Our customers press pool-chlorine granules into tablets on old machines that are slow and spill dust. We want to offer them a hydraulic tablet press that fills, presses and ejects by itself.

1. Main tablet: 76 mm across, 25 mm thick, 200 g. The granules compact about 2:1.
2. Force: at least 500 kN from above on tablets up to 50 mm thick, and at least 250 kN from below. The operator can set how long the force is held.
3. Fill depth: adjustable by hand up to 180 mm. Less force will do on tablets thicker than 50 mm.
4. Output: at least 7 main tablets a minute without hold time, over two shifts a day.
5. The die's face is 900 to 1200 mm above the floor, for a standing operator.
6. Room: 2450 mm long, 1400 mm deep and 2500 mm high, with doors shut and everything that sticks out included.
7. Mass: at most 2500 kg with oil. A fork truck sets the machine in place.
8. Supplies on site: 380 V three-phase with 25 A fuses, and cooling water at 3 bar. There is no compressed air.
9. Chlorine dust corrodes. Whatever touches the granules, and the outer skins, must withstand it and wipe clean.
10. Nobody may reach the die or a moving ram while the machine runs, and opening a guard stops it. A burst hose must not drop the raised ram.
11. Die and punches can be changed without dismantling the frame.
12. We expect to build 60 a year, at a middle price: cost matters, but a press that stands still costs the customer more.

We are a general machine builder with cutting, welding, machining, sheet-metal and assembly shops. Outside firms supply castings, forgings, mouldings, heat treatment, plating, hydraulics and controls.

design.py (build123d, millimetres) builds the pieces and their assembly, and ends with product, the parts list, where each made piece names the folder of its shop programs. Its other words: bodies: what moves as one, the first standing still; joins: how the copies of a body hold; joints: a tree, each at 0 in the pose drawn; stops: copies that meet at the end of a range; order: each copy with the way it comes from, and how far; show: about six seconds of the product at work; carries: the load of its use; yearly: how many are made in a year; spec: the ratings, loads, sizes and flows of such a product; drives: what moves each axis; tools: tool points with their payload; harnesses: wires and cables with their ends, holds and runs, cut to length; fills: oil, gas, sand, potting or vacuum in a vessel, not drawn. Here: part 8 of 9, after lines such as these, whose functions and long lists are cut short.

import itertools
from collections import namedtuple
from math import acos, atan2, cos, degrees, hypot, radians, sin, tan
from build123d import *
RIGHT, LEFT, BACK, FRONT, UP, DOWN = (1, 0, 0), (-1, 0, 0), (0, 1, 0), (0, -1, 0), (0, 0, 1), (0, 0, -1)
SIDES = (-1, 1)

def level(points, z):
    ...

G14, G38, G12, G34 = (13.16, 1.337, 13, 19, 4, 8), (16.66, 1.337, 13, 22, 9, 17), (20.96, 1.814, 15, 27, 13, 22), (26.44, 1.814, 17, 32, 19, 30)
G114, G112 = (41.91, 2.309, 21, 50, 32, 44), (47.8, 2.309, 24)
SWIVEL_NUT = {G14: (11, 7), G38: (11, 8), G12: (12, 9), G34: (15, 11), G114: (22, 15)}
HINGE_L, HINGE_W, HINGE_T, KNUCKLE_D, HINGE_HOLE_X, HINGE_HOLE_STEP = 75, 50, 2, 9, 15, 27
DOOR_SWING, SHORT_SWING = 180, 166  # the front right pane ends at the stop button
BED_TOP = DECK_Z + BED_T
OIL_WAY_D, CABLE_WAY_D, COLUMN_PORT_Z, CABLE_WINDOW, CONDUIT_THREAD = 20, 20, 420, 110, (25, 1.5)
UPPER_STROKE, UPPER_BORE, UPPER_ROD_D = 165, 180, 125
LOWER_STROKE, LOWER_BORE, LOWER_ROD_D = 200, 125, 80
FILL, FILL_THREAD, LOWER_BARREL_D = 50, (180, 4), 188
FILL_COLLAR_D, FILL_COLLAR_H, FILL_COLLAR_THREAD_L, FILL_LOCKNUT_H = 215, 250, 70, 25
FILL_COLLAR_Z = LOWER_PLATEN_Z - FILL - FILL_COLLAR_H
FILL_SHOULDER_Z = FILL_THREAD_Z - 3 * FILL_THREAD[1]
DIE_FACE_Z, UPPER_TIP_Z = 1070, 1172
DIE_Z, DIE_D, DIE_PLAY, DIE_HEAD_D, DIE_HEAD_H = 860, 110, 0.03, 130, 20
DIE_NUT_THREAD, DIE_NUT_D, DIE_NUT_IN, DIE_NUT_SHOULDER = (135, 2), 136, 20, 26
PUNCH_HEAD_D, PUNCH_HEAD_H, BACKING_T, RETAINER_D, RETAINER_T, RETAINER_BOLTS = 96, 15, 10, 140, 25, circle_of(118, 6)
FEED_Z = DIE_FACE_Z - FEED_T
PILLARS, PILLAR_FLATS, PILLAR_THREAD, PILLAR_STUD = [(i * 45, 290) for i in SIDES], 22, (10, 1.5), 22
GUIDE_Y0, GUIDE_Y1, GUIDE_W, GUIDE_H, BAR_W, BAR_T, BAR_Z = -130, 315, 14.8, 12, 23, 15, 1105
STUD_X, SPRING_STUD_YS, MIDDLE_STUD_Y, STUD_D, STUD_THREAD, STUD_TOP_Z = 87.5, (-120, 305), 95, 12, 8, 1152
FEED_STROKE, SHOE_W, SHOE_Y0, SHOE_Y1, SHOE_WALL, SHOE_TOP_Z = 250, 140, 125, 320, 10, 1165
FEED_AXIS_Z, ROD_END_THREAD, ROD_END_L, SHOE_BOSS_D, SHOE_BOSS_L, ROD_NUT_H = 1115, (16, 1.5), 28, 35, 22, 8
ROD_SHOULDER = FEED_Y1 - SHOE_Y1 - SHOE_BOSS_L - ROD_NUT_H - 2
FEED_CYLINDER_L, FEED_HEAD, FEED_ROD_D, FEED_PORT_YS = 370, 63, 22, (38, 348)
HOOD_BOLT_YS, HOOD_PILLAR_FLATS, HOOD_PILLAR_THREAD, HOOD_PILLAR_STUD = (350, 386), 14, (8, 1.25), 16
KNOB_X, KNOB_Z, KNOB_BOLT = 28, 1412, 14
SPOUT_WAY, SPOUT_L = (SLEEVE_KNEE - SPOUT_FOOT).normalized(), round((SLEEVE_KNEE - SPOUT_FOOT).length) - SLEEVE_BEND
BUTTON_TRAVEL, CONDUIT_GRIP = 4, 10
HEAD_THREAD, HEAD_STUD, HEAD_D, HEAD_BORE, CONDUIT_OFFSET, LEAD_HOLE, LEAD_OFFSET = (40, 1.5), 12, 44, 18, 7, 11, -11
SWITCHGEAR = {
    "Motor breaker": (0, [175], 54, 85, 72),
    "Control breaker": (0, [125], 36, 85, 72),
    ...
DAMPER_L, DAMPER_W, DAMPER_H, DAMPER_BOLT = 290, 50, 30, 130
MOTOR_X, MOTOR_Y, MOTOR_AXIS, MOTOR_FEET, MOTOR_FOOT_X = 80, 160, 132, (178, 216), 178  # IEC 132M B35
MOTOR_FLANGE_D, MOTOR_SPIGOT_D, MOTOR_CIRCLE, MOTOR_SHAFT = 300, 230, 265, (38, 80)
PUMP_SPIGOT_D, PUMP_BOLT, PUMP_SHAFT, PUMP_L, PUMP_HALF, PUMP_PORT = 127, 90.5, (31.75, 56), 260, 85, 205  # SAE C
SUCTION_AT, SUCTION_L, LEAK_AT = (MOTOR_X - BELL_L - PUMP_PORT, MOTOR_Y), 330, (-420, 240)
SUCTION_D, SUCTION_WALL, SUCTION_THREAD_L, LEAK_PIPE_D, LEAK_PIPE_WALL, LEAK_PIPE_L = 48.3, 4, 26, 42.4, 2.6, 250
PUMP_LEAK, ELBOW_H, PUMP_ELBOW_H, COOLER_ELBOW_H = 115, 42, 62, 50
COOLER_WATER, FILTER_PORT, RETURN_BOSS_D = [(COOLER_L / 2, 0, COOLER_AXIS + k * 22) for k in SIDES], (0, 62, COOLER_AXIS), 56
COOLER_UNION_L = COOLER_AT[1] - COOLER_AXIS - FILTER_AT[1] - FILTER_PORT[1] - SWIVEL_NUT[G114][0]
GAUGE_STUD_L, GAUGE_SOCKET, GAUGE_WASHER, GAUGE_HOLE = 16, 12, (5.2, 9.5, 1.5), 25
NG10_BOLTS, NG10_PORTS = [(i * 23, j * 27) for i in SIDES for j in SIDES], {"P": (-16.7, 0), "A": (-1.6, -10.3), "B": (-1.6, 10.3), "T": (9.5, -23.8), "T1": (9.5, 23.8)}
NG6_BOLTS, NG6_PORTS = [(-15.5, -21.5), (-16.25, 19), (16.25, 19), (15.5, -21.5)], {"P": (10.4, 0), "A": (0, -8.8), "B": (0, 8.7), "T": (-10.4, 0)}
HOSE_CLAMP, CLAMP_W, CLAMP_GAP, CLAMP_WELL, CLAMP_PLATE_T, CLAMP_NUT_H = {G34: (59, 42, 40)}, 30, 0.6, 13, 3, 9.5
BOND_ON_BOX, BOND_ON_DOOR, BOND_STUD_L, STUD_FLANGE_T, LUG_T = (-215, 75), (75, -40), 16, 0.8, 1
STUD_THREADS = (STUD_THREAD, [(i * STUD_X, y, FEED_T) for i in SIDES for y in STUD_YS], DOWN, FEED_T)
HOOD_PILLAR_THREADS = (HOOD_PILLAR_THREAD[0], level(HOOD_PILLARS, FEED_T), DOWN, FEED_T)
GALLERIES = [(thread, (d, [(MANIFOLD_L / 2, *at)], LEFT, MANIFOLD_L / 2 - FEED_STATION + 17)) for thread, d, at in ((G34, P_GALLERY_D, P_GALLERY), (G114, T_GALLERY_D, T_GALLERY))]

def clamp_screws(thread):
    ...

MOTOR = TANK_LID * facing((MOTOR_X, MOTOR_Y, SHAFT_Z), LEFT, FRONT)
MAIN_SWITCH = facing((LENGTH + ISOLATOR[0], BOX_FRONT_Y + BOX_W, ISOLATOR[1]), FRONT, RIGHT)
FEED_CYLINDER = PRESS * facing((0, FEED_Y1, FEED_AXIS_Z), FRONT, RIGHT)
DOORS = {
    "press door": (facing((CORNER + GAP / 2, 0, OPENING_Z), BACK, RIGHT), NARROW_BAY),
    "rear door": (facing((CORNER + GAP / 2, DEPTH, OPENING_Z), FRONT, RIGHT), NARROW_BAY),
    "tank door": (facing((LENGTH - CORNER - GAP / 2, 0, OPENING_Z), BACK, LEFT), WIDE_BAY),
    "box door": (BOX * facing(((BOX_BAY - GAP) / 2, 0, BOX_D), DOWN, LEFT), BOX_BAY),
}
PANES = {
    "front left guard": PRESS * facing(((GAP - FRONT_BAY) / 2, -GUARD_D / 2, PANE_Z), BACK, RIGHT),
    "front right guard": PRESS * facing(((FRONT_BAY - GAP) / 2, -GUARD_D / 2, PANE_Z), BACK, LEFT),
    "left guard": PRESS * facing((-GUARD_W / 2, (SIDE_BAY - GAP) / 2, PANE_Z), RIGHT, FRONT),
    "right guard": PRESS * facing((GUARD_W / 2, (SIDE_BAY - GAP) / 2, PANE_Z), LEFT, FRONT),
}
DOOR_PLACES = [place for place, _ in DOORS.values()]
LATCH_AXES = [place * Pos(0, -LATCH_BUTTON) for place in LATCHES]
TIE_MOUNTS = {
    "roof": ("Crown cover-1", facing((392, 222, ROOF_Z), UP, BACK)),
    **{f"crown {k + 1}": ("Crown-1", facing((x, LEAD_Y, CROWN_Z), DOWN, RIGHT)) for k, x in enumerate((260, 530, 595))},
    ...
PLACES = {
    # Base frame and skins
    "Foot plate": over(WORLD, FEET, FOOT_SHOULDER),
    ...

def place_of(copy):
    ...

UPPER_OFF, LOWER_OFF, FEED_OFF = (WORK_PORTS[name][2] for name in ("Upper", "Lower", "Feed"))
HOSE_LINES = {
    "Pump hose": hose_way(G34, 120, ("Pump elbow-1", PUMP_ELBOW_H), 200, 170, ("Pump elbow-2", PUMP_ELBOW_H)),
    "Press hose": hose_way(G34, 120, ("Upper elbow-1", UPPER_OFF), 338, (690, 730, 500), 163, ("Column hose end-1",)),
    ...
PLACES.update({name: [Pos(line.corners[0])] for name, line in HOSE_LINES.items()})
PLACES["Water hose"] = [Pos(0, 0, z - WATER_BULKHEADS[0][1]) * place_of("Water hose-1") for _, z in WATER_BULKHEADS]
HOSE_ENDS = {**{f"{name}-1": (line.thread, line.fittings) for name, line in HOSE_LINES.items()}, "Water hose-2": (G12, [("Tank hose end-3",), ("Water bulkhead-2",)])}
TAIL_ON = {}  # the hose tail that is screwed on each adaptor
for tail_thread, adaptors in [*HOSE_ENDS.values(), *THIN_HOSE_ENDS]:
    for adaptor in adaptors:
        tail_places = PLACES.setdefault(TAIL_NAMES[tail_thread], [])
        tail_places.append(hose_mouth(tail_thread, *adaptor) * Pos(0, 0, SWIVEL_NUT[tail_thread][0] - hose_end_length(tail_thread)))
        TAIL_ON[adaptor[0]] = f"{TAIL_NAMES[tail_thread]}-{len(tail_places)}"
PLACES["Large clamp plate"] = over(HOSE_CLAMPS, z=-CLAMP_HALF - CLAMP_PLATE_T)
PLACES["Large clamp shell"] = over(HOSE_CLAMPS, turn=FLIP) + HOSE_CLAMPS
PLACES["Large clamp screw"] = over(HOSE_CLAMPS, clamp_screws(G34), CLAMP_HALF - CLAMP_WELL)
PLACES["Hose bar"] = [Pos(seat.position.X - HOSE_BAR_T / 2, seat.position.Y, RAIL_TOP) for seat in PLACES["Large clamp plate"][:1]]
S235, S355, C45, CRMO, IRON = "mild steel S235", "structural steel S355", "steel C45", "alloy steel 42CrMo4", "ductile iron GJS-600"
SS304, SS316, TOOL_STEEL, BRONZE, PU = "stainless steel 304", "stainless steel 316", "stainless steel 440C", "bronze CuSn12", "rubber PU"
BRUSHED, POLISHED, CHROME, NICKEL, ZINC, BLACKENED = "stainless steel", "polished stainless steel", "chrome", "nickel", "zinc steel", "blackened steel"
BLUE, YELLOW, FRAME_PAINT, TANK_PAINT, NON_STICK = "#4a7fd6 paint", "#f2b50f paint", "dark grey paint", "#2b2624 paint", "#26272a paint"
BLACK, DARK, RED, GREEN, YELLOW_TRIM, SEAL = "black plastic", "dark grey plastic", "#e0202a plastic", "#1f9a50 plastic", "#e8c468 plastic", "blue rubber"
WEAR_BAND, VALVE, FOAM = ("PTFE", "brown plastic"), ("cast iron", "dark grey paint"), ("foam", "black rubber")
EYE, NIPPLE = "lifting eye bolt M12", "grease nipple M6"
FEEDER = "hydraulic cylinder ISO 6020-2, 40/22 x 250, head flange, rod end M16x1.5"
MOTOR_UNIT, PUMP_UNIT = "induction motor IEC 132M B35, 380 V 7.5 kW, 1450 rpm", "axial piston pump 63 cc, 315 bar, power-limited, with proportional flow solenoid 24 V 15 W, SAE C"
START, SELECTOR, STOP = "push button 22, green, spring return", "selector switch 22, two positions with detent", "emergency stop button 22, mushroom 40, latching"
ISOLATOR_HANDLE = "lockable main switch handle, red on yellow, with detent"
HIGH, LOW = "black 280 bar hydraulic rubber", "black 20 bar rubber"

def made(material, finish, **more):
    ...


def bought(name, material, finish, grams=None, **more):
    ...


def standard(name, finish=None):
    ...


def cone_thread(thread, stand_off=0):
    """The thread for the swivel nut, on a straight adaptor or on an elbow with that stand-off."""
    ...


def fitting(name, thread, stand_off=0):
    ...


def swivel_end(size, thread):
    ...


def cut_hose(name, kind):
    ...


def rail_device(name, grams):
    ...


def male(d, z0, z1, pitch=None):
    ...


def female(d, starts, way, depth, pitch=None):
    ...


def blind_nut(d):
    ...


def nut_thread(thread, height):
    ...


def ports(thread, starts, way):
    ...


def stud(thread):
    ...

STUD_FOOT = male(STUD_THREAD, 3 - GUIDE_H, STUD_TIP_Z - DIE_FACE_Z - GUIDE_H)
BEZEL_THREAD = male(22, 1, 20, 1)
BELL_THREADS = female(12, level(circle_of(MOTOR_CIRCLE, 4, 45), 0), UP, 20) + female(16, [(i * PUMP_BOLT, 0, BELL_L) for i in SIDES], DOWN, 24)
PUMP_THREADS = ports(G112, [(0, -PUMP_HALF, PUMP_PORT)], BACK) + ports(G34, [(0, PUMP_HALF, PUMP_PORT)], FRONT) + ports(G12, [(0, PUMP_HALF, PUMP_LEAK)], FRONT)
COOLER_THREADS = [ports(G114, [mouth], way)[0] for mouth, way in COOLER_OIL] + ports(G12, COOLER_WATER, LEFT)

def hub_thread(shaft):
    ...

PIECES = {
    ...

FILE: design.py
    # Die and feeder
    "Die holder": made(C45, BLACKENED, threads=female(DIE_NUT_THREAD[0], [(0, 0, FEED_Z - BED_TOP)], DOWN, DIE_NUT_IN, DIE_NUT_THREAD[1])),
    "Holder screw": standard("ISO4762 M12x45"),
    "Die": made(TOOL_STEEL, POLISHED),
    "Die nut": made(SS304, BRUSHED, threads=male(DIE_NUT_THREAD[0], 0, DIE_NUT_IN, DIE_NUT_THREAD[1])),
    "Table pillar": made(SS304, BRUSHED, threads=male(PILLAR_THREAD[0], -4, -PILLAR_STUD)),
    "Feed plate": made(SS304, BRUSHED, threads=female(*STUD_THREADS) + female(*HOOD_PILLAR_THREADS)),
    "Feed plate screw": standard("ISO10642 M10x40", BRUSHED),
    "Guide rail": made(SS304, BRUSHED),
    "Hold down bar": made(SS304, BRUSHED),

    "Spring stud": made(SS304, BRUSHED, threads=STUD_FOOT + male(STUD_THREAD, STUD_TOP_Z - DIE_FACE_Z - GUIDE_H - 18, STUD_TOP_Z - DIE_FACE_Z - GUIDE_H)),
    "Guide stud": made(SS304, BRUSHED, threads=STUD_FOOT),
    "Bar spring": bought("compression spring, wire 2, outer 14, free length 24", "stainless spring steel 301", BRUSHED, 6),
    "Spring nut": standard("ISO7040 M8", BRUSHED),
    "Shoe side": made(SS316, NON_STICK),
    "Shoe wall": made(SS316, NON_STICK),
    "Cut off plate": made(SS316, NON_STICK),
    "Shoe boss": made(SS316, NON_STICK, threads=nut_thread(ROD_END_THREAD, SHOE_BOSS_L)),
    "Shoe wiper": made("PTFE", "white plastic"),
    "Wiper screw": standard("ISO10642 M4x12", BRUSHED),
    "Shoe runner": made("acetal (POM)", BLACK),
    "Runner screw": standard("ISO10642 M5x16", BRUSHED),
    "Cylinder bracket": made(SS304, BRUSHED),
    "Bracket screw": standard("ISO4762 M8x35", BRUSHED),
    "Feed cylinder": bought(FEEDER, S355, BLUE, 4300, threads=ports(G38, [(FEED_HEAD / 2, 0, -y) for y in FEED_PORT_YS], LEFT)),
    "Feed rod": bought(FEEDER, C45, CHROME, 1400, threads=male(ROD_END_THREAD[0], ROD_SHOULDER, ROD_SHOULDER + ROD_END_L, ROD_END_THREAD[1])),
    "Feed cylinder screw": standard("ISO4762 M10x30"),
    "Rod locknut": standard("ISO4035 M16x1.5", BRUSHED),
    "Tail floor": made(SS304, BRUSHED),
    "Tail cover": made(SS304, BRUSHED),
    "Tail cover screw": standard("ISO7380 M5x10", BRUSHED),
    "Chute": made(SS304, BRUSHED),
    "Chute screw": standard("ISO7380 M5x10", BRUSHED),
    # Guard
    "Bed cover": made(SS304, BRUSHED),
    "Front left post": made(SS304, BRUSHED),
    "Front right post": made(SS304, BRUSHED),
    "Rear left post": made(SS304, BRUSHED),
    "Rear right post": made(SS304, BRUSHED),
    "Post plug": made(SS304, BRUSHED),
    "Small rivet nut": blind_nut(4),
    "Large rivet nut": blind_nut(5),
    "Post grommet": bought("cable grommet for hole 16, sheet 2", "rubber NBR", "black rubber"),
    "Crown cover": made(SS304, BRUSHED),
    "Crown cover screw": standard("ISO7380 M5x10", BRUSHED),
    "Front pane": made("PC", "clear"),
    "Left pane": made("PC", "clear"),
    "Right pane": made("PC", "clear"),
    "Back pane": made("PC", "clear"),
    "Back pane screw": standard("ISO7380 M5x20", BRUSHED),
    "Door knob": bought("guard door knob with coded magnet", "PA6", BLACK, threads=female(4, [(i * KNOB_BOLT, 0, 0) for i in SIDES], UP, 7.5)),
    "Knob screw": standard("ISO7380 M4x12", BRUSHED),
    "Door catch": bought("double magnetic catch with coded safety switch, 24 V, screw terminals", "PA6", BLACK, 90),
    "Catch screw": standard("ISO4762 M4x25"),
    "Door switch": bought("coded magnetic safety switch with holding magnet, 24 V, screw terminals", "PA6", DARK, 35),
    "Door switch screw": standard("ISO7380 M4x20", BRUSHED),
    "Door magnet": bought("offset coded magnet with pull, for safety switch", "PA6", DARK, 50),
    "Magnet screw": standard("ISO7380 M4x20", BRUSHED),
    "Magnet nut": standard("ISO4032 M4", BRUSHED),
    # Hopper and spout
    "Spout": made(SS316, BRUSHED),
    "Spout flange": made(SS316, BRUSHED),
    "Spout hood": made(SS316, BRUSHED),
    "Spout wiper": made("felt", "white felt"),
    "Hood pillar": made(SS304, BRUSHED, threads=male(HOOD_PILLAR_THREAD[0], -3.5, -HOOD_PILLAR_STUD)),
    "Hood screw": standard("ISO10642 M8x20", BRUSHED),
    "Vibrator pad": made(SS316, BRUSHED),
    "Vibrator": bought("sealed chute vibrator 24 V 8 W, 40 N, IP65, with M8 socket", "aluminium A380", "aluminium", 180),
    "Vibrator screw": standard("ISO4762 M5x12", BRUSHED),
    "Mast socket": made(S235, BLUE),
    "Socket screw": standard("ISO4762 M8x60"),
    "Mast": made(S235, BLUE),
    "Mast screw": standard("ISO4026 M8x10"),
    "Swivel tube": made(S235, BLUE),
    "Swivel cap": made(S235, BLUE),
    "Swivel nut": standard("ISO4032 M6", BLUE),
    "Swivel screw": standard("ISO4026 M6x10"),
    "Hoop": made(S235, BLUE),
    "Fork bar": made(S235, BLUE),
    "Hopper ring": made(S235, BLUE),
    "Trunnion": made(S235, BLUE),
    "Hopper": made("HDPE", "#dcdfe8 plastic"),
    "Cloth sleeve": bought("polyester filter-cloth connecting sleeve, 300 long", "fabric", "white fabric", 45),
    "Neck clamp": bought("worm-drive hose clip 80-100", SS304, BLUE),
    "Spout clamp": bought("worm-drive hose clip 60-80", SS304, BRUSHED),
    # Control box
    "Control box": made(SS304, BRUSHED),
    "Control box screw": standard("ISO7380 M5x12", BRUSHED),
    "Control box grommet": bought("cable grommet for hole 16, sheet 3.5", "rubber NBR", "black rubber"),
    "Control box back": made(SS304, BRUSHED),
    "Back screw": standard("TAPPING 3.5x9.5", BRUSHED),
    "Desk rail": bought("DIN rail 35 x 7.5, 100 long", S235, ZINC),
    "Desk rail screw": standard("ISO7380 M4x8", BRUSHED),
    "Desk rail nut": standard("ISO4032 M4", BRUSHED),
    "Desk terminals": rail_device("push-in terminal block set, 14 x 1.5 mm2, wired from the top", 90),
    "Fascia": made("acrylic", BLACK),
    "Fascia screw": standard("ISO7380 M5x12", BRUSHED),
    "Fascia nut": standard("ISO4032 M5", BRUSHED),
    "Touch panel": bought("touch panel 7 inch, 24 V 10 W", "PC-ABS", "#33363c plastic", 600),
    "Start bezel": bought(START, "PA6", GREEN, threads=BEZEL_THREAD),
    "Start button": bought(START, "PA6", GREEN),
    "Selector bezel": bought(SELECTOR, "PA6", BLACK, threads=BEZEL_THREAD),
    "Selector knob": bought(SELECTOR, "PA6", DARK),
    "Stop bezel": bought(STOP, "PA6", RED, threads=BEZEL_THREAD),
    "Stop mushroom": bought(STOP, "PA6", RED),
    "Contact block": bought("contact block with mounting collar for 22 mm operators, 2 contacts", "PA6", DARK, 35, threads=nut_thread((22, 1), 16)),
    "Box conduit gland": bought("conduit gland M25 for conduit 21.2, long", "PA6", BLACK, threads=male(CONDUIT_THREAD[0], 0, -11, CONDUIT_THREAD[1])),
    "Conduit locknut": bought("gland locknut M25", "PA6", BLACK, threads=nut_thread(CONDUIT_THREAD, 6)),
    "Cable head": made("acetal (POM)", BLACK, threads=male(HEAD_THREAD[0], -4, -HEAD_STUD, HEAD_THREAD[1])),
    "Conduit": bought("flexible conduit 21.2", "TPE", "black rubber"),
    # Electrical box
    "Electrical box": made(SS304, BRUSHED),
    "Box rim": made(SS304, BRUSHED),
    "Box seal frame": made(SS304, BRUSHED),
    "Rim tab": made(SS304, BRUSHED),
    "Rim gasket": made("rubber NBR", "grey rubber"),
    "Rim screw": standard("ISO7380 M6x10", BRUSHED),
    "Gear spacer": made(SS304, BRUSHED),
    "Box screw": standard("ISO4762 M8x20"),
    "Box grommet": bought("cable grommet for hole 28", "rubber NBR", "black rubber"),
    "Mains gland": bought("cable gland M32 for cable 13 to 21", "PA6", BLACK, threads=male(32, 0, -11, 1.5)),
    "Mains locknut": bought("gland locknut M32", "PA6", BLACK, threads=nut_thread((32, 1.5), 7)),
    "Earth stud": standard("ISO4017 M6x25", BRUSHED),
    "Earth nut": standard("ISO4032 M6", BRUSHED),
    "Bond stud": bought("weld stud ISO 13918 PT M6x16", SS304, BRUSHED, threads=male(6, STUD_FLANGE_T, BOND_STUD_L)),
    "Bond nut": standard("ISO4032 M6", BRUSHED),
    "Isolator bezel": bought(ISOLATOR_HANDLE, "PA6", "yellow plastic", threads=BEZEL_THREAD),
    "Isolator knob": bought(ISOLATOR_HANDLE, "PA6", RED),
    "Isolator": bought("load-break switch, 3 poles, 400 V 32 A", "PA6", DARK, 190, threads=nut_thread((22, 1), 16)),
    "Gear plate": made("galvanised steel DX51D", ZINC),
    "Gear plate screw": standard("ISO7380 M6x10"),
    "Mounting rail": bought("DIN rail 35 x 7.5, 440 long", S235, ZINC),
    "Upper duct": bought("slotted wiring duct 40 x 60, 440 long, upper row", "PVC", "grey plastic"),
    "Lower duct": bought("slotted wiring duct 40 x 60, 440 long, lower row", "PVC", "grey plastic"),
    "Duct cover": bought("cover for wiring duct 40, 440 long", "PVC", "grey plastic"),
    "Rail screw": standard("ISO7380 M4x6"),
    "Motor breaker": rail_device("circuit breaker, 3 poles, 400 V D25 A", 370),
    "Control breaker": rail_device("circuit breaker, 2 poles, 400 V C4 A", 240),
    "Contactor": rail_device("contactor, 3 poles, 400 V 18 A, coil 24 V", 490),
    "Overload relay": rail_device("thermal overload relay 12 to 18 A on its rail base", 240),
    "Power supply": rail_device("power supply 380 V to 24 V 240 W, two outputs limited to 2 A and 8 A", 1000),
    "Controller": rail_device("programmable controller 24 V, 24 inputs, 16 outputs, 2 analogue inputs, 1 A proportional solenoid output", 650),
    "Safety relay": rail_device("two-channel safety relay 24 V", 200),
    "Relay bank": rail_device("interface relay module 24 V, 8 relays of 6 A", 320),
    "Power terminals": rail_device("terminal block set, 9 x 6 mm2 with earth terminals", 150),
    "Control terminals": rail_device("terminal block set, 55 x 1.5 mm2 with plug-in bridges", 400),
    # Power unit
    "Tank skid": made(S235, TANK_PAINT),
    "Tank shell": made(S235, TANK_PAINT),
    "Drain boss": made(S235, TANK_PAINT),
    "Clean out ring": made(S235, TANK_PAINT),
    "Clean out gasket": made("rubber NBR", "black rubber"),
    "Clean out cover": made(S235, TANK_PAINT),
    "Clean out screw": standard("ISO4017 M8x20"),
    "Tank end": made(S235, TANK_PAINT),
    "Tank baffle": made(S235, TANK_PAINT),
    "Tank rim": made(S235, TANK_PAINT),
    "Tank gasket": made("rubber NBR", "black rubber"),
    "Tank lid": made(S235, TANK_PAINT),
    "Leak pipe": made(S235, TANK_PAINT),
    "Tank lid screw": standard("ISO4762 M8x25"),
    "Tank eye": bought(EYE, SS304, BRUSHED, threads=male(12, 0, -20)),
    "Skid screw": standard("ISO4762 M10x20"),
    "Level gauge": bought("oil level gauge with thermometer, 127 between bolts", "aluminium 6061-T6", "aluminium", 220),
    "Level gauge bolt": bought("hollow bolt M10 x 25 with seals, for level gauge", S235, ZINC, threads=male(10, 0, -25)),
    "Drain plug": bought("magnetic drain plug G1/2 with seal", S235, ZINC, threads=stud(G12)),
    "Damping rail": bought("rubber-bonded damping rail for frame 132M", S235, BLACKENED, 1900, threads=female(10, [(i * MOTOR_FEET[0] / 2, 0, DAMPER_H) for i in SIDES], DOWN, 18)),
    "Damping rail screw": standard("ISO4762 M10x20"),
    "Motor": bought(MOTOR_UNIT, "cast iron", BLUE, 74000),
    "Motor shaft": bought(MOTOR_UNIT, C45, "steel"),
    "Motor foot bolt": standard("ISO4017 M10x30"),
    "Motor hub": bought("jaw coupling hub size 38, bore 38 keyed", C45, "steel", threads=hub_thread(MOTOR_SHAFT)),
    "Pump hub": bought("jaw coupling hub size 38, bore 31.75 keyed", C45, "steel", threads=hub_thread(PUMP_SHAFT)),
    "Hub screw": standard("ISO4026 M8x16"),
    "Coupling spider": bought("jaw coupling spider size 38, 92 Shore A", PU, "orange rubber"),
    "Bell housing": bought("bell housing, IEC 132 B5 to SAE C", "aluminium A356", "aluminium", threads=BELL_THREADS),
    "Bell housing bolt": standard("ISO4017 M12x30"),
    "Pump": bought(PUMP_UNIT, "cast iron", "dark grey paint", 30500, threads=PUMP_THREADS),
    "Pump shaft": bought(PUMP_UNIT, C45, "steel"),
    "Pump screw": standard("ISO4762 M16x40"),
    "Suction pipe": made(S235, BLACKENED, threads=male(G112[0], 0, SUCTION_THREAD_L, G112[1]) + male(G112[0], SUCTION_L - SUCTION_THREAD_L, SUCTION_L, G112[1])),
    "Suction grommet": bought("tank lead-through grommet for pipe 48", "rubber NBR", "black rubber"),
    "Strainer": bought("suction strainer G1 1/2, 160 l/min", S235, ZINC, 450, threads=nut_thread(G112, 22)),
    "Return filter": bought("tank-top return filter G1 1/4, 220 l/min, 25 micron", "aluminium A380", "aluminium", 2200, threads=ports(G114, [FILTER_PORT], FRONT)),
    "Filter screw": standard("ISO4762 M8x20"),
    "Filler breather": bought("filler breather with strainer basket", S235, "chrome", 250),
    "Filler screw": standard("ISO4762 M5x12"),
    "Oil cooler": bought("shell-and-tube oil cooler G1 1/4, water-cooled, with 2 bar bypass check, 200 l/min", S235, "grey paint", 9500, threads=COOLER_THREADS),
    "Cooler screw": standard("ISO4762 M8x16"),
    "Manifold": made(C45, BLACKENED, threads=[ports(thread, mouths, way)[0] for thread, (_, mouths, way, _) in GALLERIES]),
    "Manifold screw": standard("ISO4762 M10x130"),
    "Manifold plug": bought("plug G1/4 with seal", S235, ZINC, threads=stud(G14)),
    "Pressure transducer": bought("pressure transducer 400 bar, 24 V, 4-20 mA, G1/4", SS304, BRUSHED, 80, threads=stud(G14)),
    "Relief valve": bought("sandwich relief valve NG10, P to T, set to 250 bar", *VALVE, 3100),
    "Unloading valve": bought("solenoid valve 4/2 NG10, open P to T at rest, 24 V 38 W", *VALVE, 3900),
    "Lift relief valve": bought("sandwich relief valve NG10, B to T, set to 80 bar", *VALVE, 3100),
    "Pilot check valve": bought("sandwich pilot check valve NG10 in A, with decompression", *VALVE, 2900),
    "Port relief valve": bought("sandwich twin relief valve NG10, A to T set to 240 bar, B to T set to 60 bar", *VALVE, 3900),
    "Ram valve": bought("solenoid valve 4/3 NG10, spring-centred with A and B to T, 160 l/min, 24 V 38 W", *VALVE, 5000),
    "Reducing valve": bought("sandwich reducing valve NG6 in P, set to 40 bar", *VALVE, 1200),
    "Throttle valve": bought("sandwich twin throttle check valve NG6", *VALVE, 1200),
    "Feed valve": bought("solenoid valve 4/3 NG6, spring-centred, 24 V 30 W", *VALVE, 1950),
    "Large port ring": bought("rectangular seal ring 13 x 1.6 x 2, 90 Shore A", "rubber NBR", "black rubber"),
    "Small port ring": bought("rectangular seal ring 9.8 x 1.5 x 1.8, 90 Shore A", "rubber NBR", "black rubber"),
    "Short stack screw": standard("ISO4762 M6x90"),
    "Long stack screw": standard("ISO4762 M6x140"),
    "Feed stack screw": bought("valve stack screw M5 x 130, class 12.9", CRMO, BLACKENED, threads=male(5, -108, -130)),
    "Gauge panel": made(S235, TANK_PAINT),
    "Gauge panel screw": standard("ISO4762 M8x16"),
    "Pressure gauge": bought("pressure gauge 63 with mounting flange, 400 bar, back connection G1/4", SS304, BRUSHED, 240, threads=male(G14[0], 0, -GAUGE_STUD_L, G14[1])),
    "Gauge screw": standard("ISO4762 M3x6", BRUSHED),
    "Gauge washer": bought("flat gauge sealing washer EN 837-1 for G1/4", "copper", "copper"),
    "Distributor": bought("passive M12 distribution box, 8 sockets of 2 signals, 24 V 12 A, with its 19-core cable", "PA6", DARK, 180),
    "Distributor screw": standard("ISO4762 M4x25"),
    # Hose fittings
    "Gauge coupling": bought("gauge hose end G1/4 female", S235, ZINC, threads=nut_thread(G14, GAUGE_SOCKET)),
    "Gauge hose end": fitting("straight adaptor G1/4", G14),
    "Upper elbow": fitting("long adjustable elbow adaptor G3/4", G34, UPPER_OFF),
    "Lower elbow": fitting("adjustable elbow adaptor G3/4", G34, LOWER_OFF),
    "Feed elbow": fitting("adjustable elbow adaptor G3/8", G38, FEED_OFF),
    "Pump elbow": fitting("adjustable elbow adaptor G3/4", G34, PUMP_ELBOW_H),
    "Leak elbow": fitting("short adjustable elbow adaptor G1/2", G12, ELBOW_H),
    "Cooler elbow": fitting("adjustable elbow adaptor G1 1/4", G114, COOLER_ELBOW_H),
    "Cooler union": bought("straight stud with swivel nut G1 1/4", S235, ZINC, threads=stud(G114) + female(G114[0], [(0, 0, COOLER_UNION_L)], DOWN, SWIVEL_NUT[G114][1], G114[1])),
    "Return hose end": fitting("straight adaptor G1 1/4", G114),
    "Column hose end": fitting("straight adaptor G3/4", G34),
    "Foot hose end": fitting("straight adaptor G3/4", G34),
    "Tank hose end": fitting("low-pressure straight adaptor G1/2", G12),
    "Feed hose end": fitting("straight adaptor G3/8", G38),
    "Hose grommet": bought("slit hose grommet for hole 28", "rubber NBR", "black rubber"),
    "Lead grommet": bought("cable grommet for hole 16, sheet 1.5", "rubber NBR", "black rubber"),
    "Tie mount": bought("self-adhesive cable tie mount 20 x 20", "nylon PA66", "black plastic"),
    "Water bulkhead": bought("bulkhead adaptor G1/2", "brass C360", "brass", threads=male(G12[0], 0, -26, G12[1]) + cone_thread(G12)),
    "Bulkhead nut": bought("bulkhead nut G1/2", "brass C360", "brass", threads=nut_thread(G12, 7)),
    "Pump hose": cut_hose("Pump hose", HIGH),
    "Press hose": cut_hose("Press hose", HIGH),
    "Lift hose": cut_hose("Lift hose", HIGH),
    "Eject hose": cut_hose("Eject hose", HIGH),
    "Lowering hose": cut_hose("Lowering hose", HIGH),
    "Return hose": cut_hose("Return hose", LOW),
    "Leak hose": cut_hose("Leak hose", LOW),
    "Water hose": cut_hose("Water hose", LOW),
    "Gauge hose tail": swivel_end("G1/4", G14),
    "Feed hose tail": swivel_end("G3/8", G38),
    "Small hose tail": swivel_end("G1/2", G12),
    "Large hose tail": swivel_end("G3/4", G34),
    "Return hose tail": swivel_end("G1 1/4", G114),
    "Large clamp plate": bought("weld plate DIN 3015-1, group 4", S235, FRAME_PAINT, threads=female(6, level(clamp_screws(G34), 0), UP, CLAMP_NUT_H)),
    "Large clamp shell": bought("hose clamp half DIN 3015-1, group 4, bore 30, smooth", "PP", GREEN),
    "Large clamp screw": standard("ISO4762 M6x30"),
}
for piece_name, piece_words in PIECES.items():
    if "bought" not in piece_words:
        piece_words["folder"] = piece_name.lower().replace(" ", "_")


def each(*names):
    """Copies by name: a piece's name stands for all of its copies."""
    return [copy for name in names for copy in ([f"{name}-{k + 1}" for k in range(len(PLACES[name]))] if name in PLACES else [name])]


def share(name, k, count):
    """The k-th lot of count copies."""
    return each(name)[k * count:(k + 1) * count]


def mounts_on(*hosts):
    return [copy for copy, (host, _) in zip(each("Tie mount"), TIE_MOUNTS.values()) if host in each(*hosts)]


def xyz(vector):
    return [round(v, 4) + 0 for v in vector]


def joined(how, first, *others):
    return [[a, b, how] for a in each(first) for b in each(*others)]


def paired(how, firsts, seconds):
    return [[a, b, how] for a, b in zip(firsts, seconds)]


def put(way, travel, *names, **more):
    return [{"put": each(*names), "from": xyz(way), "travel": travel, **more}]


def led_in(moves, *names):
    """The moves run from the copies' places outward."""
    return [{"put": each(*names), "path": [xyz(Vector(way) * travel) for way, travel in moves]}]


def wound(name):
    return [{"put": each(name), "in_place": "wound"}]


def along_axis(travel, *names, sign=1):
    """Steps that bring copies in along their own z axes: screws, nuts, fittings."""
    steps = []
    for name in names:
        ways = {}
        for copy in name if isinstance(name, list) else each(name):
            ways.setdefault(tuple(xyz(place_of(copy).z_axis.direction * sign)), []).append(copy)
        steps += [put(way, travel, *copies)[0] for way, copies in ways.items()]
    return steps


def group(name, first, *steps):
    return [{"group": name, "steps": [{"put": each(*first) if isinstance(first, list) else each(first)}, *sum(steps, [])]}]


# The posts of the base frame, front row first and from the left, with the skins on them
FRAME_POSTS = ["Left hinge post-1", "Frame post-1", "Right hinge post-1", "Right hinge post-2", "Frame post-2", "Frame post-3"]
POST_SKINS = ["Left hinge skin-1", "Middle skin-1", "Right hinge skin-1", "Right hinge skin-2", "Middle skin-2", "Corner skin-1"]
GUARD_POST_COPIES = each("Front left post", "Front right post", "Rear left post", "Rear right post")
DOOR_COPIES = each("Narrow door", "Wide door", "Box door", "Front pane", "Left pane", "Right pane")
SWINGING = dict(zip([*DOORS, *PANES], [*DOOR_PLACES, *PANES.values()]))
DOOR_MAGNETS = [[share("Interlock stud", k, 2), share("Interlock magnet", k, 1), share("Interlock nut", k, 2)] for k in range(2)]
DOOR_FITTINGS = [
    *[[f"Latch body-{k + 1}", f"Short stiffener-{k + 1}", *sum(DOOR_MAGNETS[k], [])] for k in range(2)],
    each("Latch body-3", "Long stiffener-1", "Gauge trim", "Level trim"), ["Latch body-4", "Bond stud-2", "Bond nut-3", "Bond nut-4"],
    *[[*share("Door knob", k, 1), *share("Knob screw", k, 2)] for k in range(2)],
    *[[*share("Door magnet", k, 1), *share("Magnet screw", k, 2), *share("Magnet nut", k, 2)] for k in range(2)],
]

VALVE_STACKS = [  # the rings, the ports, and the valves from the manifold up
    ("Large port ring", NG10_PORTS, each("Relief valve", "Unloading valve", "Port relief valve", "Pilot check valve-2", "Ram valve-2", "Lift relief valve", "Pilot check valve-1", "Ram valve-1")),
    ("Small port ring", NG6_PORTS, each("Reducing valve", "Throttle valve", "Feed valve")),
]
VALVE_RINGS = {valve: share(rings, k, len(holes_in_face)) for rings, holes_in_face, valves in VALVE_STACKS for k, valve in enumerate(valves)}

BODIES = {
    "frame": ["Bed-1"],
    "upper ram": each("Upper rod", "Upper piston", "Upper piston ring", "Upper piston screw", "Upper piston seal", "Upper piston band", "Split ring", "Rod flange", "Rod flange screw", "Upper platen", "Upper bush", "Bush liner", "Ring nut",
                      "Column wiper", "Platen nipple", "Backing plate-1", "Upper punch", "Punch retainer-1", "Upper retainer screw", "Flag rod", "Flag rod nut", "Flag", "Flag screw"),
    "lower ram": each("Lower rod", "Lower piston", "Lower piston ring", "Lower piston screw", "Lower piston seal", "Lower piston band", "Lower platen", "Lower bush", "Bush wiper", "Bush nipple", "Lower rod screw", "Punch shim",
                      "Backing plate-2", "Lower punch", "Punch retainer-2", "Lower retainer screw", "Dust flange", "Dust sleeve", "Dust flange screw"),
    "fill stop": ["Fill collar-1"],
    "fill lock": ["Fill locknut-1"],
    "shoe": each("Shoe side", "Shoe wall", "Cut off plate", "Shoe boss", "Shoe wiper", "Wiper screw", "Shoe runner", "Runner screw", "Feed rod", "Rod locknut"),
    "pump shaft": each("Motor shaft", "Motor hub", "Coupling spider", "Pump hub", "Hub screw", "Pump shaft"),
    **{name: [DOOR_COPIES[k], *share("Hinge flap", k, 2), *share("Flap screw", k, 6), *share("Flap nut", k, 6), *DOOR_FITTINGS[k]] for k, name in enumerate(SWINGING)},
    **{f"{name} latch": [f"{part}-{k + 1}" for part in ("Latch spindle", "Latch tongue", "Tongue screw")] for k, name in enumerate(DOORS)},
    "start button": ["Start button-1"],
    "selector": ["Selector knob-1"],
    "stop button": ["Stop mushroom-1"],
    "main switch": ["Isolator knob-1"],
}

JOINS = [
    # MIG fillets on the base frame; the stainless skins are TIG-stitched to it
    *paired("weld", each("Foot plate"), FRAME_POSTS),
    *[[rail, FRAME_POSTS[3 * (k % 2) + bay + end], "weld"] for bay, name in enumerate(("Short rail", "Long rail")) for k, rail in enumerate(each(name)) for end in (0, 1)],
    *[[rail, FRAME_POSTS[k % 3 + row], "weld"] for k, rail in enumerate(each("Cross rail")) for row in (0, 3)],
    *joined("weld", "Tank bearer", "Long rail-1", "Long rail-2"),
    *paired("weld", each("Fork pad"), share("Short rail", 0, 2) + share("Long rail", 0, 2)),
    *joined("weld", "Bed bearer", "Cross rail-4", "Cross rail-5"),
    *joined("weld", "Box bar", "Cross rail-3", "Cross rail-6"),
    *joined("weld", "Long cable rod", "Cross rail-5", "Cross rail-6"),
    *joined("weld", "Cross cable rod", FRAME_POSTS[1], FRAME_POSTS[4]),
    *[[rod, f"Cross rail-{n + (k > 0)}", "weld"] for k, rod in enumerate(each("Upright cable rod")) for n in (2, 5)],
    *joined("weld", "Switch tab", "Cross rail-5"),
    *joined("weld", "Partition", "Cross rail-2", "Cross rail-5"),
    *joined("weld", "Floor sheet", "Short rail-1", "Short rail-2", "Cross rail-1", "Cross rail-2"),
    *paired("weld", each("Interlock tab"), FRAME_POSTS[1::3]),
    *joined("weld", "Hose bar", "Cross rail-2", "Cross rail-5", "Large clamp plate-1"),
    *paired("weld", each("Door strike"), [FRAME_POSTS[k] for k in (0, 1, 3, 4, 2, 1)]),
    *paired("weld", each("Short stop bar", "Long stop bar"), ["Short rail-3", "Short rail-1", "Short rail-2", "Short rail-4", "Long rail-1", "Long rail-3"]),
    *paired("weld", each("Panel tab"), [FRAME_POSTS[k] for k in (0, 0, 3, 3, 4, 4, 5, 5)]),
    *paired("weld", POST_SKINS, FRAME_POSTS),
    *paired("weld", each("Long sill", "End sill", "End sheet"), ["Long rail-1", "Long rail-2", "Cross rail-1", "Cross rail-3"]),
    *joined("weld", "Deck", "Long rail-3", "Long rail-4", "Cross rail-4", "Lid peg"),
    *joined("rests", "Lid", "Deck"),
    # Spot and stud welds
    *[[stud, DOOR_COPIES[k // 2], "weld"] for k, stud in enumerate(each("Interlock stud"))],
    *paired("weld", each("Short stiffener", "Long stiffener"), each("Narrow door", "End panel", "Wide door", "Rear panel", "Lid", "Lid")),
    # Door furniture
    *[join for k, seal in enumerate(each("Narrow door seal", "Wide door seal")) for join in joined("glue", seal, *share("Door strike", k, 2))],
    *joined("glue", "Box door seal", "Box seal frame"),
    *joined("glue", "Wide door", "Gauge trim", "Level trim"),
    *paired("snap", each("Latch body"), DOOR_COPIES),
    # Cylinders and pipes
    *paired("press", each("Bush liner"), each("Upper bush")),
    *[[seal, valve, "press"] for valve, rings in VALVE_RINGS.items() for seal in rings],
    *joined("press", "Lower bush", "Lower platen"),
    *joined("press", "Foot dowel", "Base plate"),
    *joined("weld", "Pressure pipe", "Pipe flange"),
    *joined("crimp", "Pressure pipe", "Pipe union-1"),
    *joined("crimp", "Return pipe", "Pipe union-2", "Counterbalance valve"),
    # TIG seams on dust sleeve, shoe, guard and spout
    *joined("weld", "Dust sleeve", "Dust flange"),
    *joined("weld", "Shoe side", "Shoe wall", "Cut off plate"),
    *joined("weld", "Shoe boss", "Shoe wall-3"),
    *joined("weld", "Bed cover", *GUARD_POST_COPIES),
    *paired("weld", each("Post plug"), GUARD_POST_COPIES),
    *[[nut, min(GUARD_POST_COPIES, key=lambda post: (place_of(post).position - place_of(nut).position).length), "stake"] for nut in each("Small rivet nut", "Large rivet nut")],
    *joined("weld", "Spout", "Spout hood", "Spout flange", "Vibrator pad"),
    *joined("glue", "Spout wiper", "Spout hood"),
    # Hopper
    *joined("weld", "Swivel tube", "Swivel cap", "Swivel nut", "Hoop"),
    *joined("weld", "Hoop", "Fork bar"),
    *joined("weld", "Hopper ring", "Trunnion"),
    *joined("rests", "Trunnion", "Hoop"),
    *joined("rests", "Hopper", "Hopper ring"),
    *joined("clamp", "Cloth sleeve", "Neck clamp", "Hopper", "Spout clamp", "Spout"),
    # Boxes
    *joined("snap", "Touch panel", "Fascia"),
    *joined("snap", "Desk terminals", "Desk rail"),
    *joined("press", "Conduit", "Box conduit gland", "Cable head"),
    *joined("weld", "Electrical box", "Rim tab", "Gear spacer"),
    *joined("weld", "Box rim", "Box seal frame"),
    *paired("weld", each("Bond stud"), each("Electrical box", "Box door")),
    *paired("glue", each("Tie mount"), [host for host, _ in TIE_MOUNTS.values()]),
    *paired("snap", each("Duct cover"), each("Upper duct", "Lower duct")),
    *[join for name, (row, *_) in SWITCHGEAR.items() for join in joined("snap", name, f"Mounting rail-{row + 1}")],
    # Oil-tight MIG seams on the tank
    *joined("weld", "Tank shell", "Tank skid", "Tank end", "Tank baffle", "Tank rim", "Drain boss", "Clean out ring"),
    *joined("weld", "Tank lid", "Leak pipe"),
    *joined("weld", "Tank rim", "Tank end"),
    *joined("weld", "Tank end-1", *each("Large clamp plate")[1:]),
    # Swaged hose ends, and the clamps of the long hoses
    *[[hose_copy, TAIL_ON[end[0]], "crimp"] for hose_copy, (_, ends) in HOSE_ENDS.items() for end in ends],
    *paired("clamp", each("Large clamp shell"), 2 * each("Press hose", "Eject hose", "Eject hose")),
]


def joint(name, kind, place, axis, limits=None, on="frame", **more):
    return {"name": name, "type": kind, "on": on, "moves": name, "at": xyz(place.position), "axis": xyz(axis), **({"range": limits} if limits else {}), **more}


FILL_TURN = 360 / FILL_THREAD[1]
DEEPEST_FILL, LOWEST_LOCK = (FILL - LOWER_STROKE) * FILL_TURN, (FILL_SHOULDER_Z + FILL_LOCKNUT_H - FILL_COLLAR_Z) * FILL_TURN
JOINTS = [
    joint("upper ram", "slide", place_of("Upper platen-1"), DOWN, [0, UPPER_STROKE], after={"fill lock": DEEPEST_FILL, "fill stop": DEEPEST_FILL, "lower ram": -LOWER_STROKE}),
    joint("lower ram", "slide", place_of("Lower platen-1"), UP, [-LOWER_STROKE, 0], after={"fill lock": DEEPEST_FILL, "fill stop": DEEPEST_FILL}),
    joint("fill stop", "screw", place_of("Fill collar-1"), UP, [DEEPEST_FILL, FILL * FILL_TURN], pitch=FILL_THREAD[1], after={"fill lock": DEEPEST_FILL}, holds_by=["Fill locknut-1", "Fill collar-1"]),
    joint("fill lock", "screw", place_of("Fill locknut-1"), UP, [LOWEST_LOCK, 0], pitch=FILL_THREAD[1]),
    joint("shoe", "slide", FEED_CYLINDER, FRONT, [0, FEED_STROKE]),
    joint("pump shaft", "hinge", MOTOR, LEFT),
    *[joint(name, "hinge", place * Pos(0, 0, -KNUCKLE_D / 2), place.y_axis.direction, [0, SHORT_SWING if name == "front right guard" else DOOR_SWING], holds_by="hand",
            **({"after": {f"{name} latch": 90}} if name in DOORS else {})) for name, place in SWINGING.items()],
    *[joint(f"{name} latch", "hinge", place, place.z_axis.direction, on=name, holds_by=[f"Latch spindle-{k + 1}", f"Latch body-{k + 1}"]) for k, (name, place) in enumerate(zip(DOORS, LATCH_AXES))],
    joint("start button", "slide", place_of("Start button-1"), BACK, [0, BUTTON_TRAVEL], holds_by=["Start button-1", "Start bezel-1"]),
    joint("selector", "hinge", place_of("Selector knob-1"), BACK, [-90, 0], holds_by=["Selector knob-1", "Selector bezel-1"]),
    joint("stop button", "slide", place_of("Stop mushroom-1"), BACK, [0, BUTTON_TRAVEL], holds_by=["Stop mushroom-1", "Stop bezel-1"]),
    joint("main switch", "hinge", MAIN_SWITCH, FRONT, [0, 90], holds_by=["Isolator knob-1", "Isolator bezel-1"]),
]


def hang_door(k, *fittings):
    """Stiffener, hinges and fittings go on the door at the bench; then it is screwed to its post."""
    name, place = list(SWINGING.items())[k]
    out, stiffeners = -place.z_axis.direction, ["Short stiffener-1", "Short stiffener-2", "Long stiffener-1"][k:k + 1]
    return [
        *group(name, DOOR_COPIES[k], along_axis(30, stiffeners), *[put(out, 20, f"Hinge leaf-{n}", f"Hinge flap-{n}") for n in (2 * k + 1, 2 * k + 2)],
               along_axis(20, share("Flap screw", k, 6), share("Flap nut", k, 6)), *fittings),
        *put(out, 60, f"@{name}"),
        *along_axis(20, share("Leaf screw", k, 6)),
    ]


def latched_door(k, tongue_moves, *fittings):
    inward = DOOR_PLACES[k].z_axis.direction
    return [*hang_door(k, put(-inward, 40, f"Latch body-{k + 1}", f"Latch spindle-{k + 1}"), *fittings),
            *led_in(tongue_moves, f"Latch tongue-{k + 1}"), *led_in(tongue_moves, f"Tongue screw-{k + 1}")]


def lay_hoses(*names):
    """The hoses come with their tails swaged on: the nuts go on the adaptors, and the hoses are led through the frame between them."""
    steps = []
    for adaptor, *_ in (end for copy in each(*names) for end in HOSE_ENDS[copy][1]):
        off, *moves = TAIL_WAYS.get(adaptor, [16])
        steps += led_in([(place_of(TAIL_ON[adaptor]).z_axis.direction, off), *moves], TAIL_ON[adaptor])
    return [*steps, {"put": each(*names), "in_place": "threaded"}]


def stack_valves():
    """Each valve is set down with its seal rings in their counterbores."""
    return [step for valve, rings in VALVE_RINGS.items() for step in group(valve.lower(), valve, put(DOWN, 10, *rings)) + put(UP, 30, f"@{valve.lower()}")]


BESIDE_TANK = [(RIGHT, 50), (UP, 240), (RIGHT, 40), (UP, 200)]
TAIL_WAYS = {  # from an adaptor deep in the frame: how far along its cone, and the moves after that
    **dict.fromkeys(each("Upper elbow"), [220, (UP, 400)]),
    **dict.fromkeys(each("Water bulkhead"), [80, (UP, 400)]),
    "Column hose end-1": [16, (BACK, 400)],
    "Column hose end-2": [170, (BACK, 400)],
    "Foot hose end-1": [16, (UP, 60), (FRONT, 130), (LEFT, 180), (FRONT, 400)],
    "Foot hose end-2": [30, (UP, 100), (BACK, 400)],
    "Return hose end-1": [100, (UP, 400)],
}
BOX_DOOR_STEPS = latched_door(3, [(LEFT, 30)], along_axis(20, "Bond stud-2", "Bond nut-3", "Bond nut-4"))
ORDER = [
    # Base
    *group("base", "Cross rail-2", put(FRONT, 100, "Frame post-1"), put(BACK, 100, "Frame post-2"), put(UP, 100, "Cross rail-5"), put(LEFT, 100, "Partition"), put(LEFT, 100, "Short rail"), put(RIGHT, 100, "Long rail"),
           put(UP, 100, "Tank bearer", "Bed bearer"), put(LEFT, 100, FRAME_POSTS[0], FRAME_POSTS[3]), put(RIGHT, 100, FRAME_POSTS[2], FRAME_POSTS[5]),
           put(LEFT, 100, "Cross rail-1", "Cross rail-4"), put(RIGHT, 100, "Cross rail-3", "Cross rail-6"), put(RIGHT, 50, "Box bar"), put(DOWN, 50, "Floor sheet"), put(DOWN, 50, "Foot plate", "Fork pad"),
           put(RIGHT, 100, "Upright cable rod", "Hose bar", "Switch tab"), put(RIGHT, 100, "Cross cable rod", "Large clamp plate-1"), led_in([(DOWN, 10), (RIGHT, 1500)], "Long cable rod"),
           along_axis(40, "Interlock tab", "Door strike", "Short stop bar", "Long stop bar", "Panel tab", sign=-1),
           put((-1, -1, 0), 50, POST_SKINS[0]), put((1, -1, 0), 50, POST_SKINS[2]), put((-1, 1, 0), 50, POST_SKINS[3]), put((1, 1, 0), 50, POST_SKINS[5]),
           put(FRONT, 30, "Long sill-1"), put(BACK, 30, "Long sill-2"), put(FRONT, 30, "Middle skin-1"), put(BACK, 30, "Middle skin-2"), put(LEFT, 30, "End sill"), put(RIGHT, 30, "End sheet"),
           put(UP, 100, "Deck"), put(UP, 30, "Lid peg"), put(DOWN, 80, "Foot")),
    {"put": ["@base"]},
    *led_in([(RIGHT, 200), (UP, 150)], "Position switch-4"),
    *along_axis(60, "Switch nut-7", "Switch nut-8"),
    *put(RIGHT, 15, "Partition grommet"),
    *along_axis(40, "Interlock switch", "Interlock screw"),
    *[step for copy, side in zip(mounts_on("Frame post"), SIDES) for step in led_in([((0, -side, 0), 10), (DOWN, 80), (RIGHT, 120), ((0, side, 0), 200)], copy)],
    # Lower cylinder
    *group("lower piston", "Lower piston", put(UP, 20, "Lower piston ring"), put(UP, 60, "Lower piston seal"), put(UP, 80, "Lower rod"), along_axis(40, "Lower piston screw"), wound("Lower piston band")),
    *group("lower gland", "Lower gland", put(UP, 50, "Lower rod seal"), put(UP, 30, "Lower wiper"), wound("Lower rod band"), put(DOWN, 40, "Lower backup ring"), put(DOWN, 40, "Lower gland ring")),
    *group("lower cylinder", "Cylinder foot", put(UP, 20, "Foot ring", "Transfer ring"), put(UP, 40, "Lower barrel"), along_axis(70, "Lower barrel screw"), put(UP, 150, "@lower piston"), put(UP, 300, "@lower gland")),

    # Lower half of the press, lowered into the base
    *group("dust sleeve", "Dust flange", put(DOWN, 30, "Dust sleeve")),
    *group("lower platen", "Lower platen", put(UP, 100, "Lower bush"), put(UP, 20, "Bush wiper"), along_axis(15, "Bush nipple"), put(DOWN, 30, "@dust sleeve"), along_axis(230, "Dust flange screw")),
    *group("press", "Base plate", put(UP, 40, "Foot dowel"), put(UP, 50, "@lower cylinder"), along_axis(80, "Foot screw", "Foot hose end"), put(UP, 350, "Fill locknut"), put(UP, 350, "Fill collar"),
           put(UP, 700, "Plain column", "Cable column", "Oil column"), along_axis(60, "Thrust washer", "Bottom nut", "Jack screw"), put(UP, 1050, "@lower platen"), along_axis(100, "Lower rod screw"),
           put(UP, 800, "Punch shim"), put(UP, 800, "Backing plate-2"), put(UP, 800, "Lower punch"), put(UP, 800, "Punch retainer-2"), along_axis(50, "Lower retainer screw"), put(UP, 700, "Bed")),
    *put(UP, 850, "@press"),
    *led_in([(DOWN, 250), (FRONT, 400)], *share("Bed screw", 0, 2)),
    *led_in([(DOWN, 250), (BACK, 400)], *share("Bed screw", 1, 2)),
    *along_axis(25, "Column hose end"),
    # Guard frame, die and feeder
    *group("guard frame", "Bed cover", put(UP, 30, *GUARD_POST_COPIES), put(UP, 30, "Post plug"), along_axis(20, "Small rivet nut", "Large rivet nut"), along_axis(20, "Post grommet", sign=-1)),
    *put(UP, 700, "@guard frame"),
    *put(UP, 600, "Bed collar", "Die holder", "Table pillar"),
    *along_axis(60, "Holder screw"),
    *group("shoe", "Shoe side-1", put(RIGHT, 30, "Shoe wall"), put(RIGHT, 30, "Shoe side-2"), put(BACK, 30, "Shoe boss"), put(UP, 30, "Cut off plate"), put(DOWN, 20, "Shoe wiper"),
           along_axis(25, "Wiper screw", "Shoe runner", "Runner screw")),
    *group("feed table", "Feed plate", along_axis(30, "Hood pillar"), put(UP, 30, "Cylinder bracket", "Guide rail"), put(DOWN, 50, "Tail floor"), along_axis(45, "Bracket screw", "Spring stud", "Guide stud"),
           put(FRONT, 30, "Chute"), along_axis(14, "Chute screw")),
    *put(UP, 600, "@feed table"),
    *along_axis(50, "Feed plate screw"),
    *put(UP, 550, "@shoe"),
    *put(UP, 500, "Hold down bar"),
    *along_axis(50, "Bar spring", "Spring nut"),
    *group("feed cylinder", ["Feed cylinder", "Feed rod"], put(FRONT, 40, "Rod locknut")),
    *put(BACK, 200, "@feed cylinder"),
    *along_axis(40, "Feed cylinder screw"),
    # Upper cylinder, built onto crown and platen and lowered with them over the columns
    *group("upper piston", "Upper piston", put(DOWN, 20, "Upper piston ring"), put(UP, 60, "Upper piston seal"), put(DOWN, 100, "Upper rod"), along_axis(50, "Upper piston screw"), wound("Upper piston band")),
    *group("upper gland", "Upper gland", wound("Upper rod band"), put(DOWN, 50, "Upper rod seal"), put(DOWN, 30, "Upper wiper"), put(UP, 80, "Upper backup ring"), put(UP, 80, "Upper gland ring")),
    *group("upper cylinder", "Upper barrel", put(DOWN, 450, "@upper piston"), put(DOWN, 250, "@upper gland")),
    *group("upper platen", "Upper platen", put(DOWN, 90, "Upper bush"), put(UP, 90, "Bush liner"), put(UP, 20, "Column wiper"), put(UP, 40, "Ring nut"), along_axis(15, "Platen nipple")),
    *group("head", "@upper cylinder", put(UP, 450, "Crown"), put(DOWN, 100, "Barrel flange"), along_axis(60, "Barrel screw"), put(DOWN, 30, "Door catch", *mounts_on("Crown")), along_axis(30, "Catch screw"), put(DOWN, 50, "Rod flange"),
           put(RIGHT, 250, "Split ring-1", aside={"Rod flange-1": [0, 0, 20]}), put(LEFT, 250, "Split ring-2", aside={"Rod flange-1": [0, 0, 20]}),
           put(DOWN, 50, "@upper platen"), along_axis(70, "Rod flange screw")),
    *put(UP, 400, "@head"),
    *along_axis(80, "Top washer", "Top nut", "Top jack screw", "Top locknut"),
    *put(UP, 450, "Crown cover"),
    *along_axis(30, "Crown cover screw", "Counterbalance valve", mounts_on("Crown cover")),
    *along_axis(80, "Crown eye", "Pipe union"),
    *put(UP, 400, "Sensor post"),
    *along_axis(320, "Sensor post screw"),
    *put(RIGHT, 60, *share("Position switch", 0, 2)),
    *along_axis(45, "Switch nut-1", "Switch nut-3"),
    *led_in([(LEFT, 30), (FRONT, 60), (UP, 400)], "Switch nut-2", "Switch nut-4"),
    *put(RIGHT, 150, "Flag rod nut"),
    *put(UP, 550, "Flag rod"),
    *put(UP, 120, "Flag"),
    *along_axis(15, "Flag screw"),
    *put(UP, 320, "Rod cover"),
    *along_axis(20, "Rod cover screw"),
    *put(UP, 320, "Return pipe"),
    *group("pressure pipe", "Pressure pipe", along_axis(30, "Pipe flange", "Pipe flange ring", sign=-1)),
    *put(UP, 300, "@pressure pipe"),
    *along_axis(45, "Pipe flange screw"),
    # Power unit
    *group("tank", "Tank shell", put(UP, 400, "Tank baffle", "Tank end"), put(UP, 30, "Tank rim"), put(DOWN, 30, "Tank skid"), put(FRONT, 30, "Drain boss", "Clean out ring"), put(LEFT, 30, *each("Large clamp plate")[1:])),
    *group("pump", ["Pump", "Pump shaft"], put(RIGHT, 70, "Pump hub"), along_axis(25, "Hub screw-2")),
    *group("pump set", ["Motor", "Motor shaft"], put(LEFT, 70, "Motor hub"), along_axis(25, "Hub screw-1"), put(LEFT, 30, "Coupling spider"), put(LEFT, 130, "Bell housing"),
           led_in([(RIGHT, 35), (FRONT, 100)], "Bell housing bolt-1", "Bell housing bolt-4"), led_in([(RIGHT, 35), (BACK, 100)], "Bell housing bolt-2", "Bell housing bolt-3"),
           put(LEFT, 100, "@pump"), along_axis(45, "Pump screw")),
    *group("valve block", "Manifold", along_axis(20, "Manifold plug", "Pressure transducer", "Gauge hose end", share("Feed elbow", 0, 2), "Lower elbow", "Upper elbow", "Return hose end-1", "Pump elbow-2"),
           along_axis(12, "Gauge hose tail", share("Feed hose tail", 0, 2)),
           stack_valves(),
           along_axis(200, "Short stack screw", "Long stack screw", "Feed stack screw")),
    *group("gauge panel", "Gauge panel", along_axis(30, "Distributor", "Distributor screw", mounts_on("Gauge panel"))),
    *group("filter", "Return filter", along_axis(25, "Return hose end-2")),
    *group("cooler", "Oil cooler", along_axis(25, "Cooler union"), put(FRONT, 25, "@filter")),
    *group("tank top", "Tank lid", put(DOWN, 30, "Leak pipe"), put(UP, 30, "Damping rail", "Suction grommet"), put(UP, 30, "@gauge panel"), along_axis(30, "Damping rail screw", "Tank eye", "Gauge panel screw"),
           put(UP, 50, "@valve block"), along_axis(140, "Manifold screw"), put(UP, 400, "@pump set"),
           led_in([(UP, 32), (FRONT, 60), (UP, 300)], *share("Motor foot bolt", 0, 2)), led_in([(UP, 32), (BACK, 100)], *share("Motor foot bolt", 1, 2)),
           put(DOWN, 130, "Suction pipe"), put(DOWN, 40, "Strainer"), put(UP, 700, "@cooler"), put(UP, 700, "Filler breather"),
           along_axis(25, "Filter screw", "Filler screw", "Cooler screw", "Tank hose end", "Cooler elbow", "Leak elbow", "Pump elbow-1")),
    *group("power unit", "@tank", put(UP, 20, "Tank gasket"), put(UP, 420, "@tank top"), led_in([(UP, 30), (RIGHT, 125), (UP, 250)], "Tank lid screw-2"),
           along_axis(30, "Tank lid screw-1", each("Tank lid screw")[2:])),
    *led_in([(BACK, 16), (UP, 1700)], "@power unit"),
    *along_axis(30, "Skid screw", "Drain plug"),
    *put(FRONT, 120, "Level gauge", "Pressure gauge"),
    *along_axis(30, "Level gauge bolt", "Gauge screw", "Gauge washer", "Gauge coupling", "Clean out gasket", "Clean out cover", "Clean out screw"),
    *along_axis(20, each("Large clamp shell")[1:3], sign=-1),
    *led_in(BESIDE_TANK, "Large clamp shell-1"),
    *lay_hoses(*list(HOSE_LINES)[:-1]),
    *along_axis(15, each("Large clamp shell")[4:]),
    *led_in([(LEFT, 45), (FRONT, 80), (RIGHT, 35), (DOWN, 120), (FRONT, 250)], *each("Large clamp screw")[2:4]),
    *led_in([(LEFT, 45), (UP, 70), (RIGHT, 40), (BACK, 450)], *each("Large clamp screw")[4:]),
    *led_in(BESIDE_TANK, "Large clamp shell-4"),
    *led_in(BESIDE_TANK, *share("Large clamp screw", 0, 2)),
    # Back of the guard, spout and hopper
    *led_in([(BACK, 20), (DOWN, 8), (BACK, 650)], "Back pane"),
    *along_axis(20, "Back pane screw"),
    *along_axis(15, "Feed hose end", "Feed elbow-3", share("Feed hose tail", 1, 2)),
    *group("spout", "Spout", put(-SPOUT_WAY, 300, "Spout flange"), put(-SPOUT_WAY, 80, "Spout hood"), along_axis(30, "Vibrator pad", "Vibrator", "Vibrator screw"), put(-SPOUT_WAY, 30, "Spout wiper")),
    *led_in([(UP, 2), (BACK, 650)], "@spout"),
    *along_axis(25, "Hood screw"),
    *put(BACK, 50, "Mast socket"),
    *along_axis(70, "Socket screw", "Mast", "Mast screw"),
    *group("yoke", "Hoop", put(DOWN, 130, "Fork bar", "Swivel tube"), put(UP, 90, "Swivel cap"), along_axis(20, "Swivel nut")),
    *put(UP, 130, "@yoke"),
    *along_axis(15, "Swivel screw"),
    *group("hopper ring", "Hopper ring", along_axis(20, "Trunnion")),
    *put(UP, 120, "@hopper ring"),
    *group("sleeve", "Cloth sleeve", put(-SPOUT_WAY, 30, "Spout clamp"), put(UP, 80, "Neck clamp")),
    *led_in([(SPOUT_WAY, 40), (UP, 750)], "@sleeve"),
    *put(UP, 600, "Hopper"),
    # Die and upper punch go in through the front of the guard, as at a tool change
    *led_in([(UP, DIE_FACE_Z - DIE_Z + 3), (FRONT, 550)], "Die"),
    *led_in([(UP, 60), (FRONT, 550)], "Die nut"),
    *[step for copy, down in (("Backing plate-1", 25), ("Upper punch-1", 15), ("Punch retainer-1", 120)) for step in led_in([(DOWN, down), (FRONT, 550)], copy)],
    *[step for copy, (x, _) in zip(each("Upper retainer screw"), RETAINER_BOLTS) for step in led_in([(DOWN, 45), (RIGHT if x > 0 else LEFT, 30), (FRONT, 600)], copy)],
    # Control box
    *group("fascia", "Fascia", put(FRONT, 50, "Touch panel"), put(FRONT, 40, "Start bezel", "Start button"), put(FRONT, 40, "Selector bezel", "Selector knob"), put(FRONT, 40, "Stop bezel", "Stop mushroom"),
           put(BACK, 40, "Contact block")),
    *group("control box", "Control box", put(UP, 10, "Desk rail"), along_axis(15, "Desk rail screw", "Desk rail nut")),
    *put(RIGHT, 50, "@control box"),
    *put(UP, 30, "Desk terminals"),
    *along_axis(20, "Control box screw", "Box conduit gland", "Conduit locknut", "Cable head"),
    *put(RIGHT, 20, "Control box grommet"),
    *put(UP, 60, "Conduit"),
    *put(FRONT, 80, "@fascia"),
    *along_axis(20, "Fascia screw", "Fascia nut"),
    # Electrical box
    *group("box", "Electrical box", put(RIGHT, 150, "Gear spacer", "Rim tab"), along_axis(20, "Bond stud-1", "Bond nut-1", "Bond nut-2", mounts_on("Electrical box"))),
    *put(RIGHT, 50, "@box"),
    *put(RIGHT, 170, "Box screw", "Box grommet"),
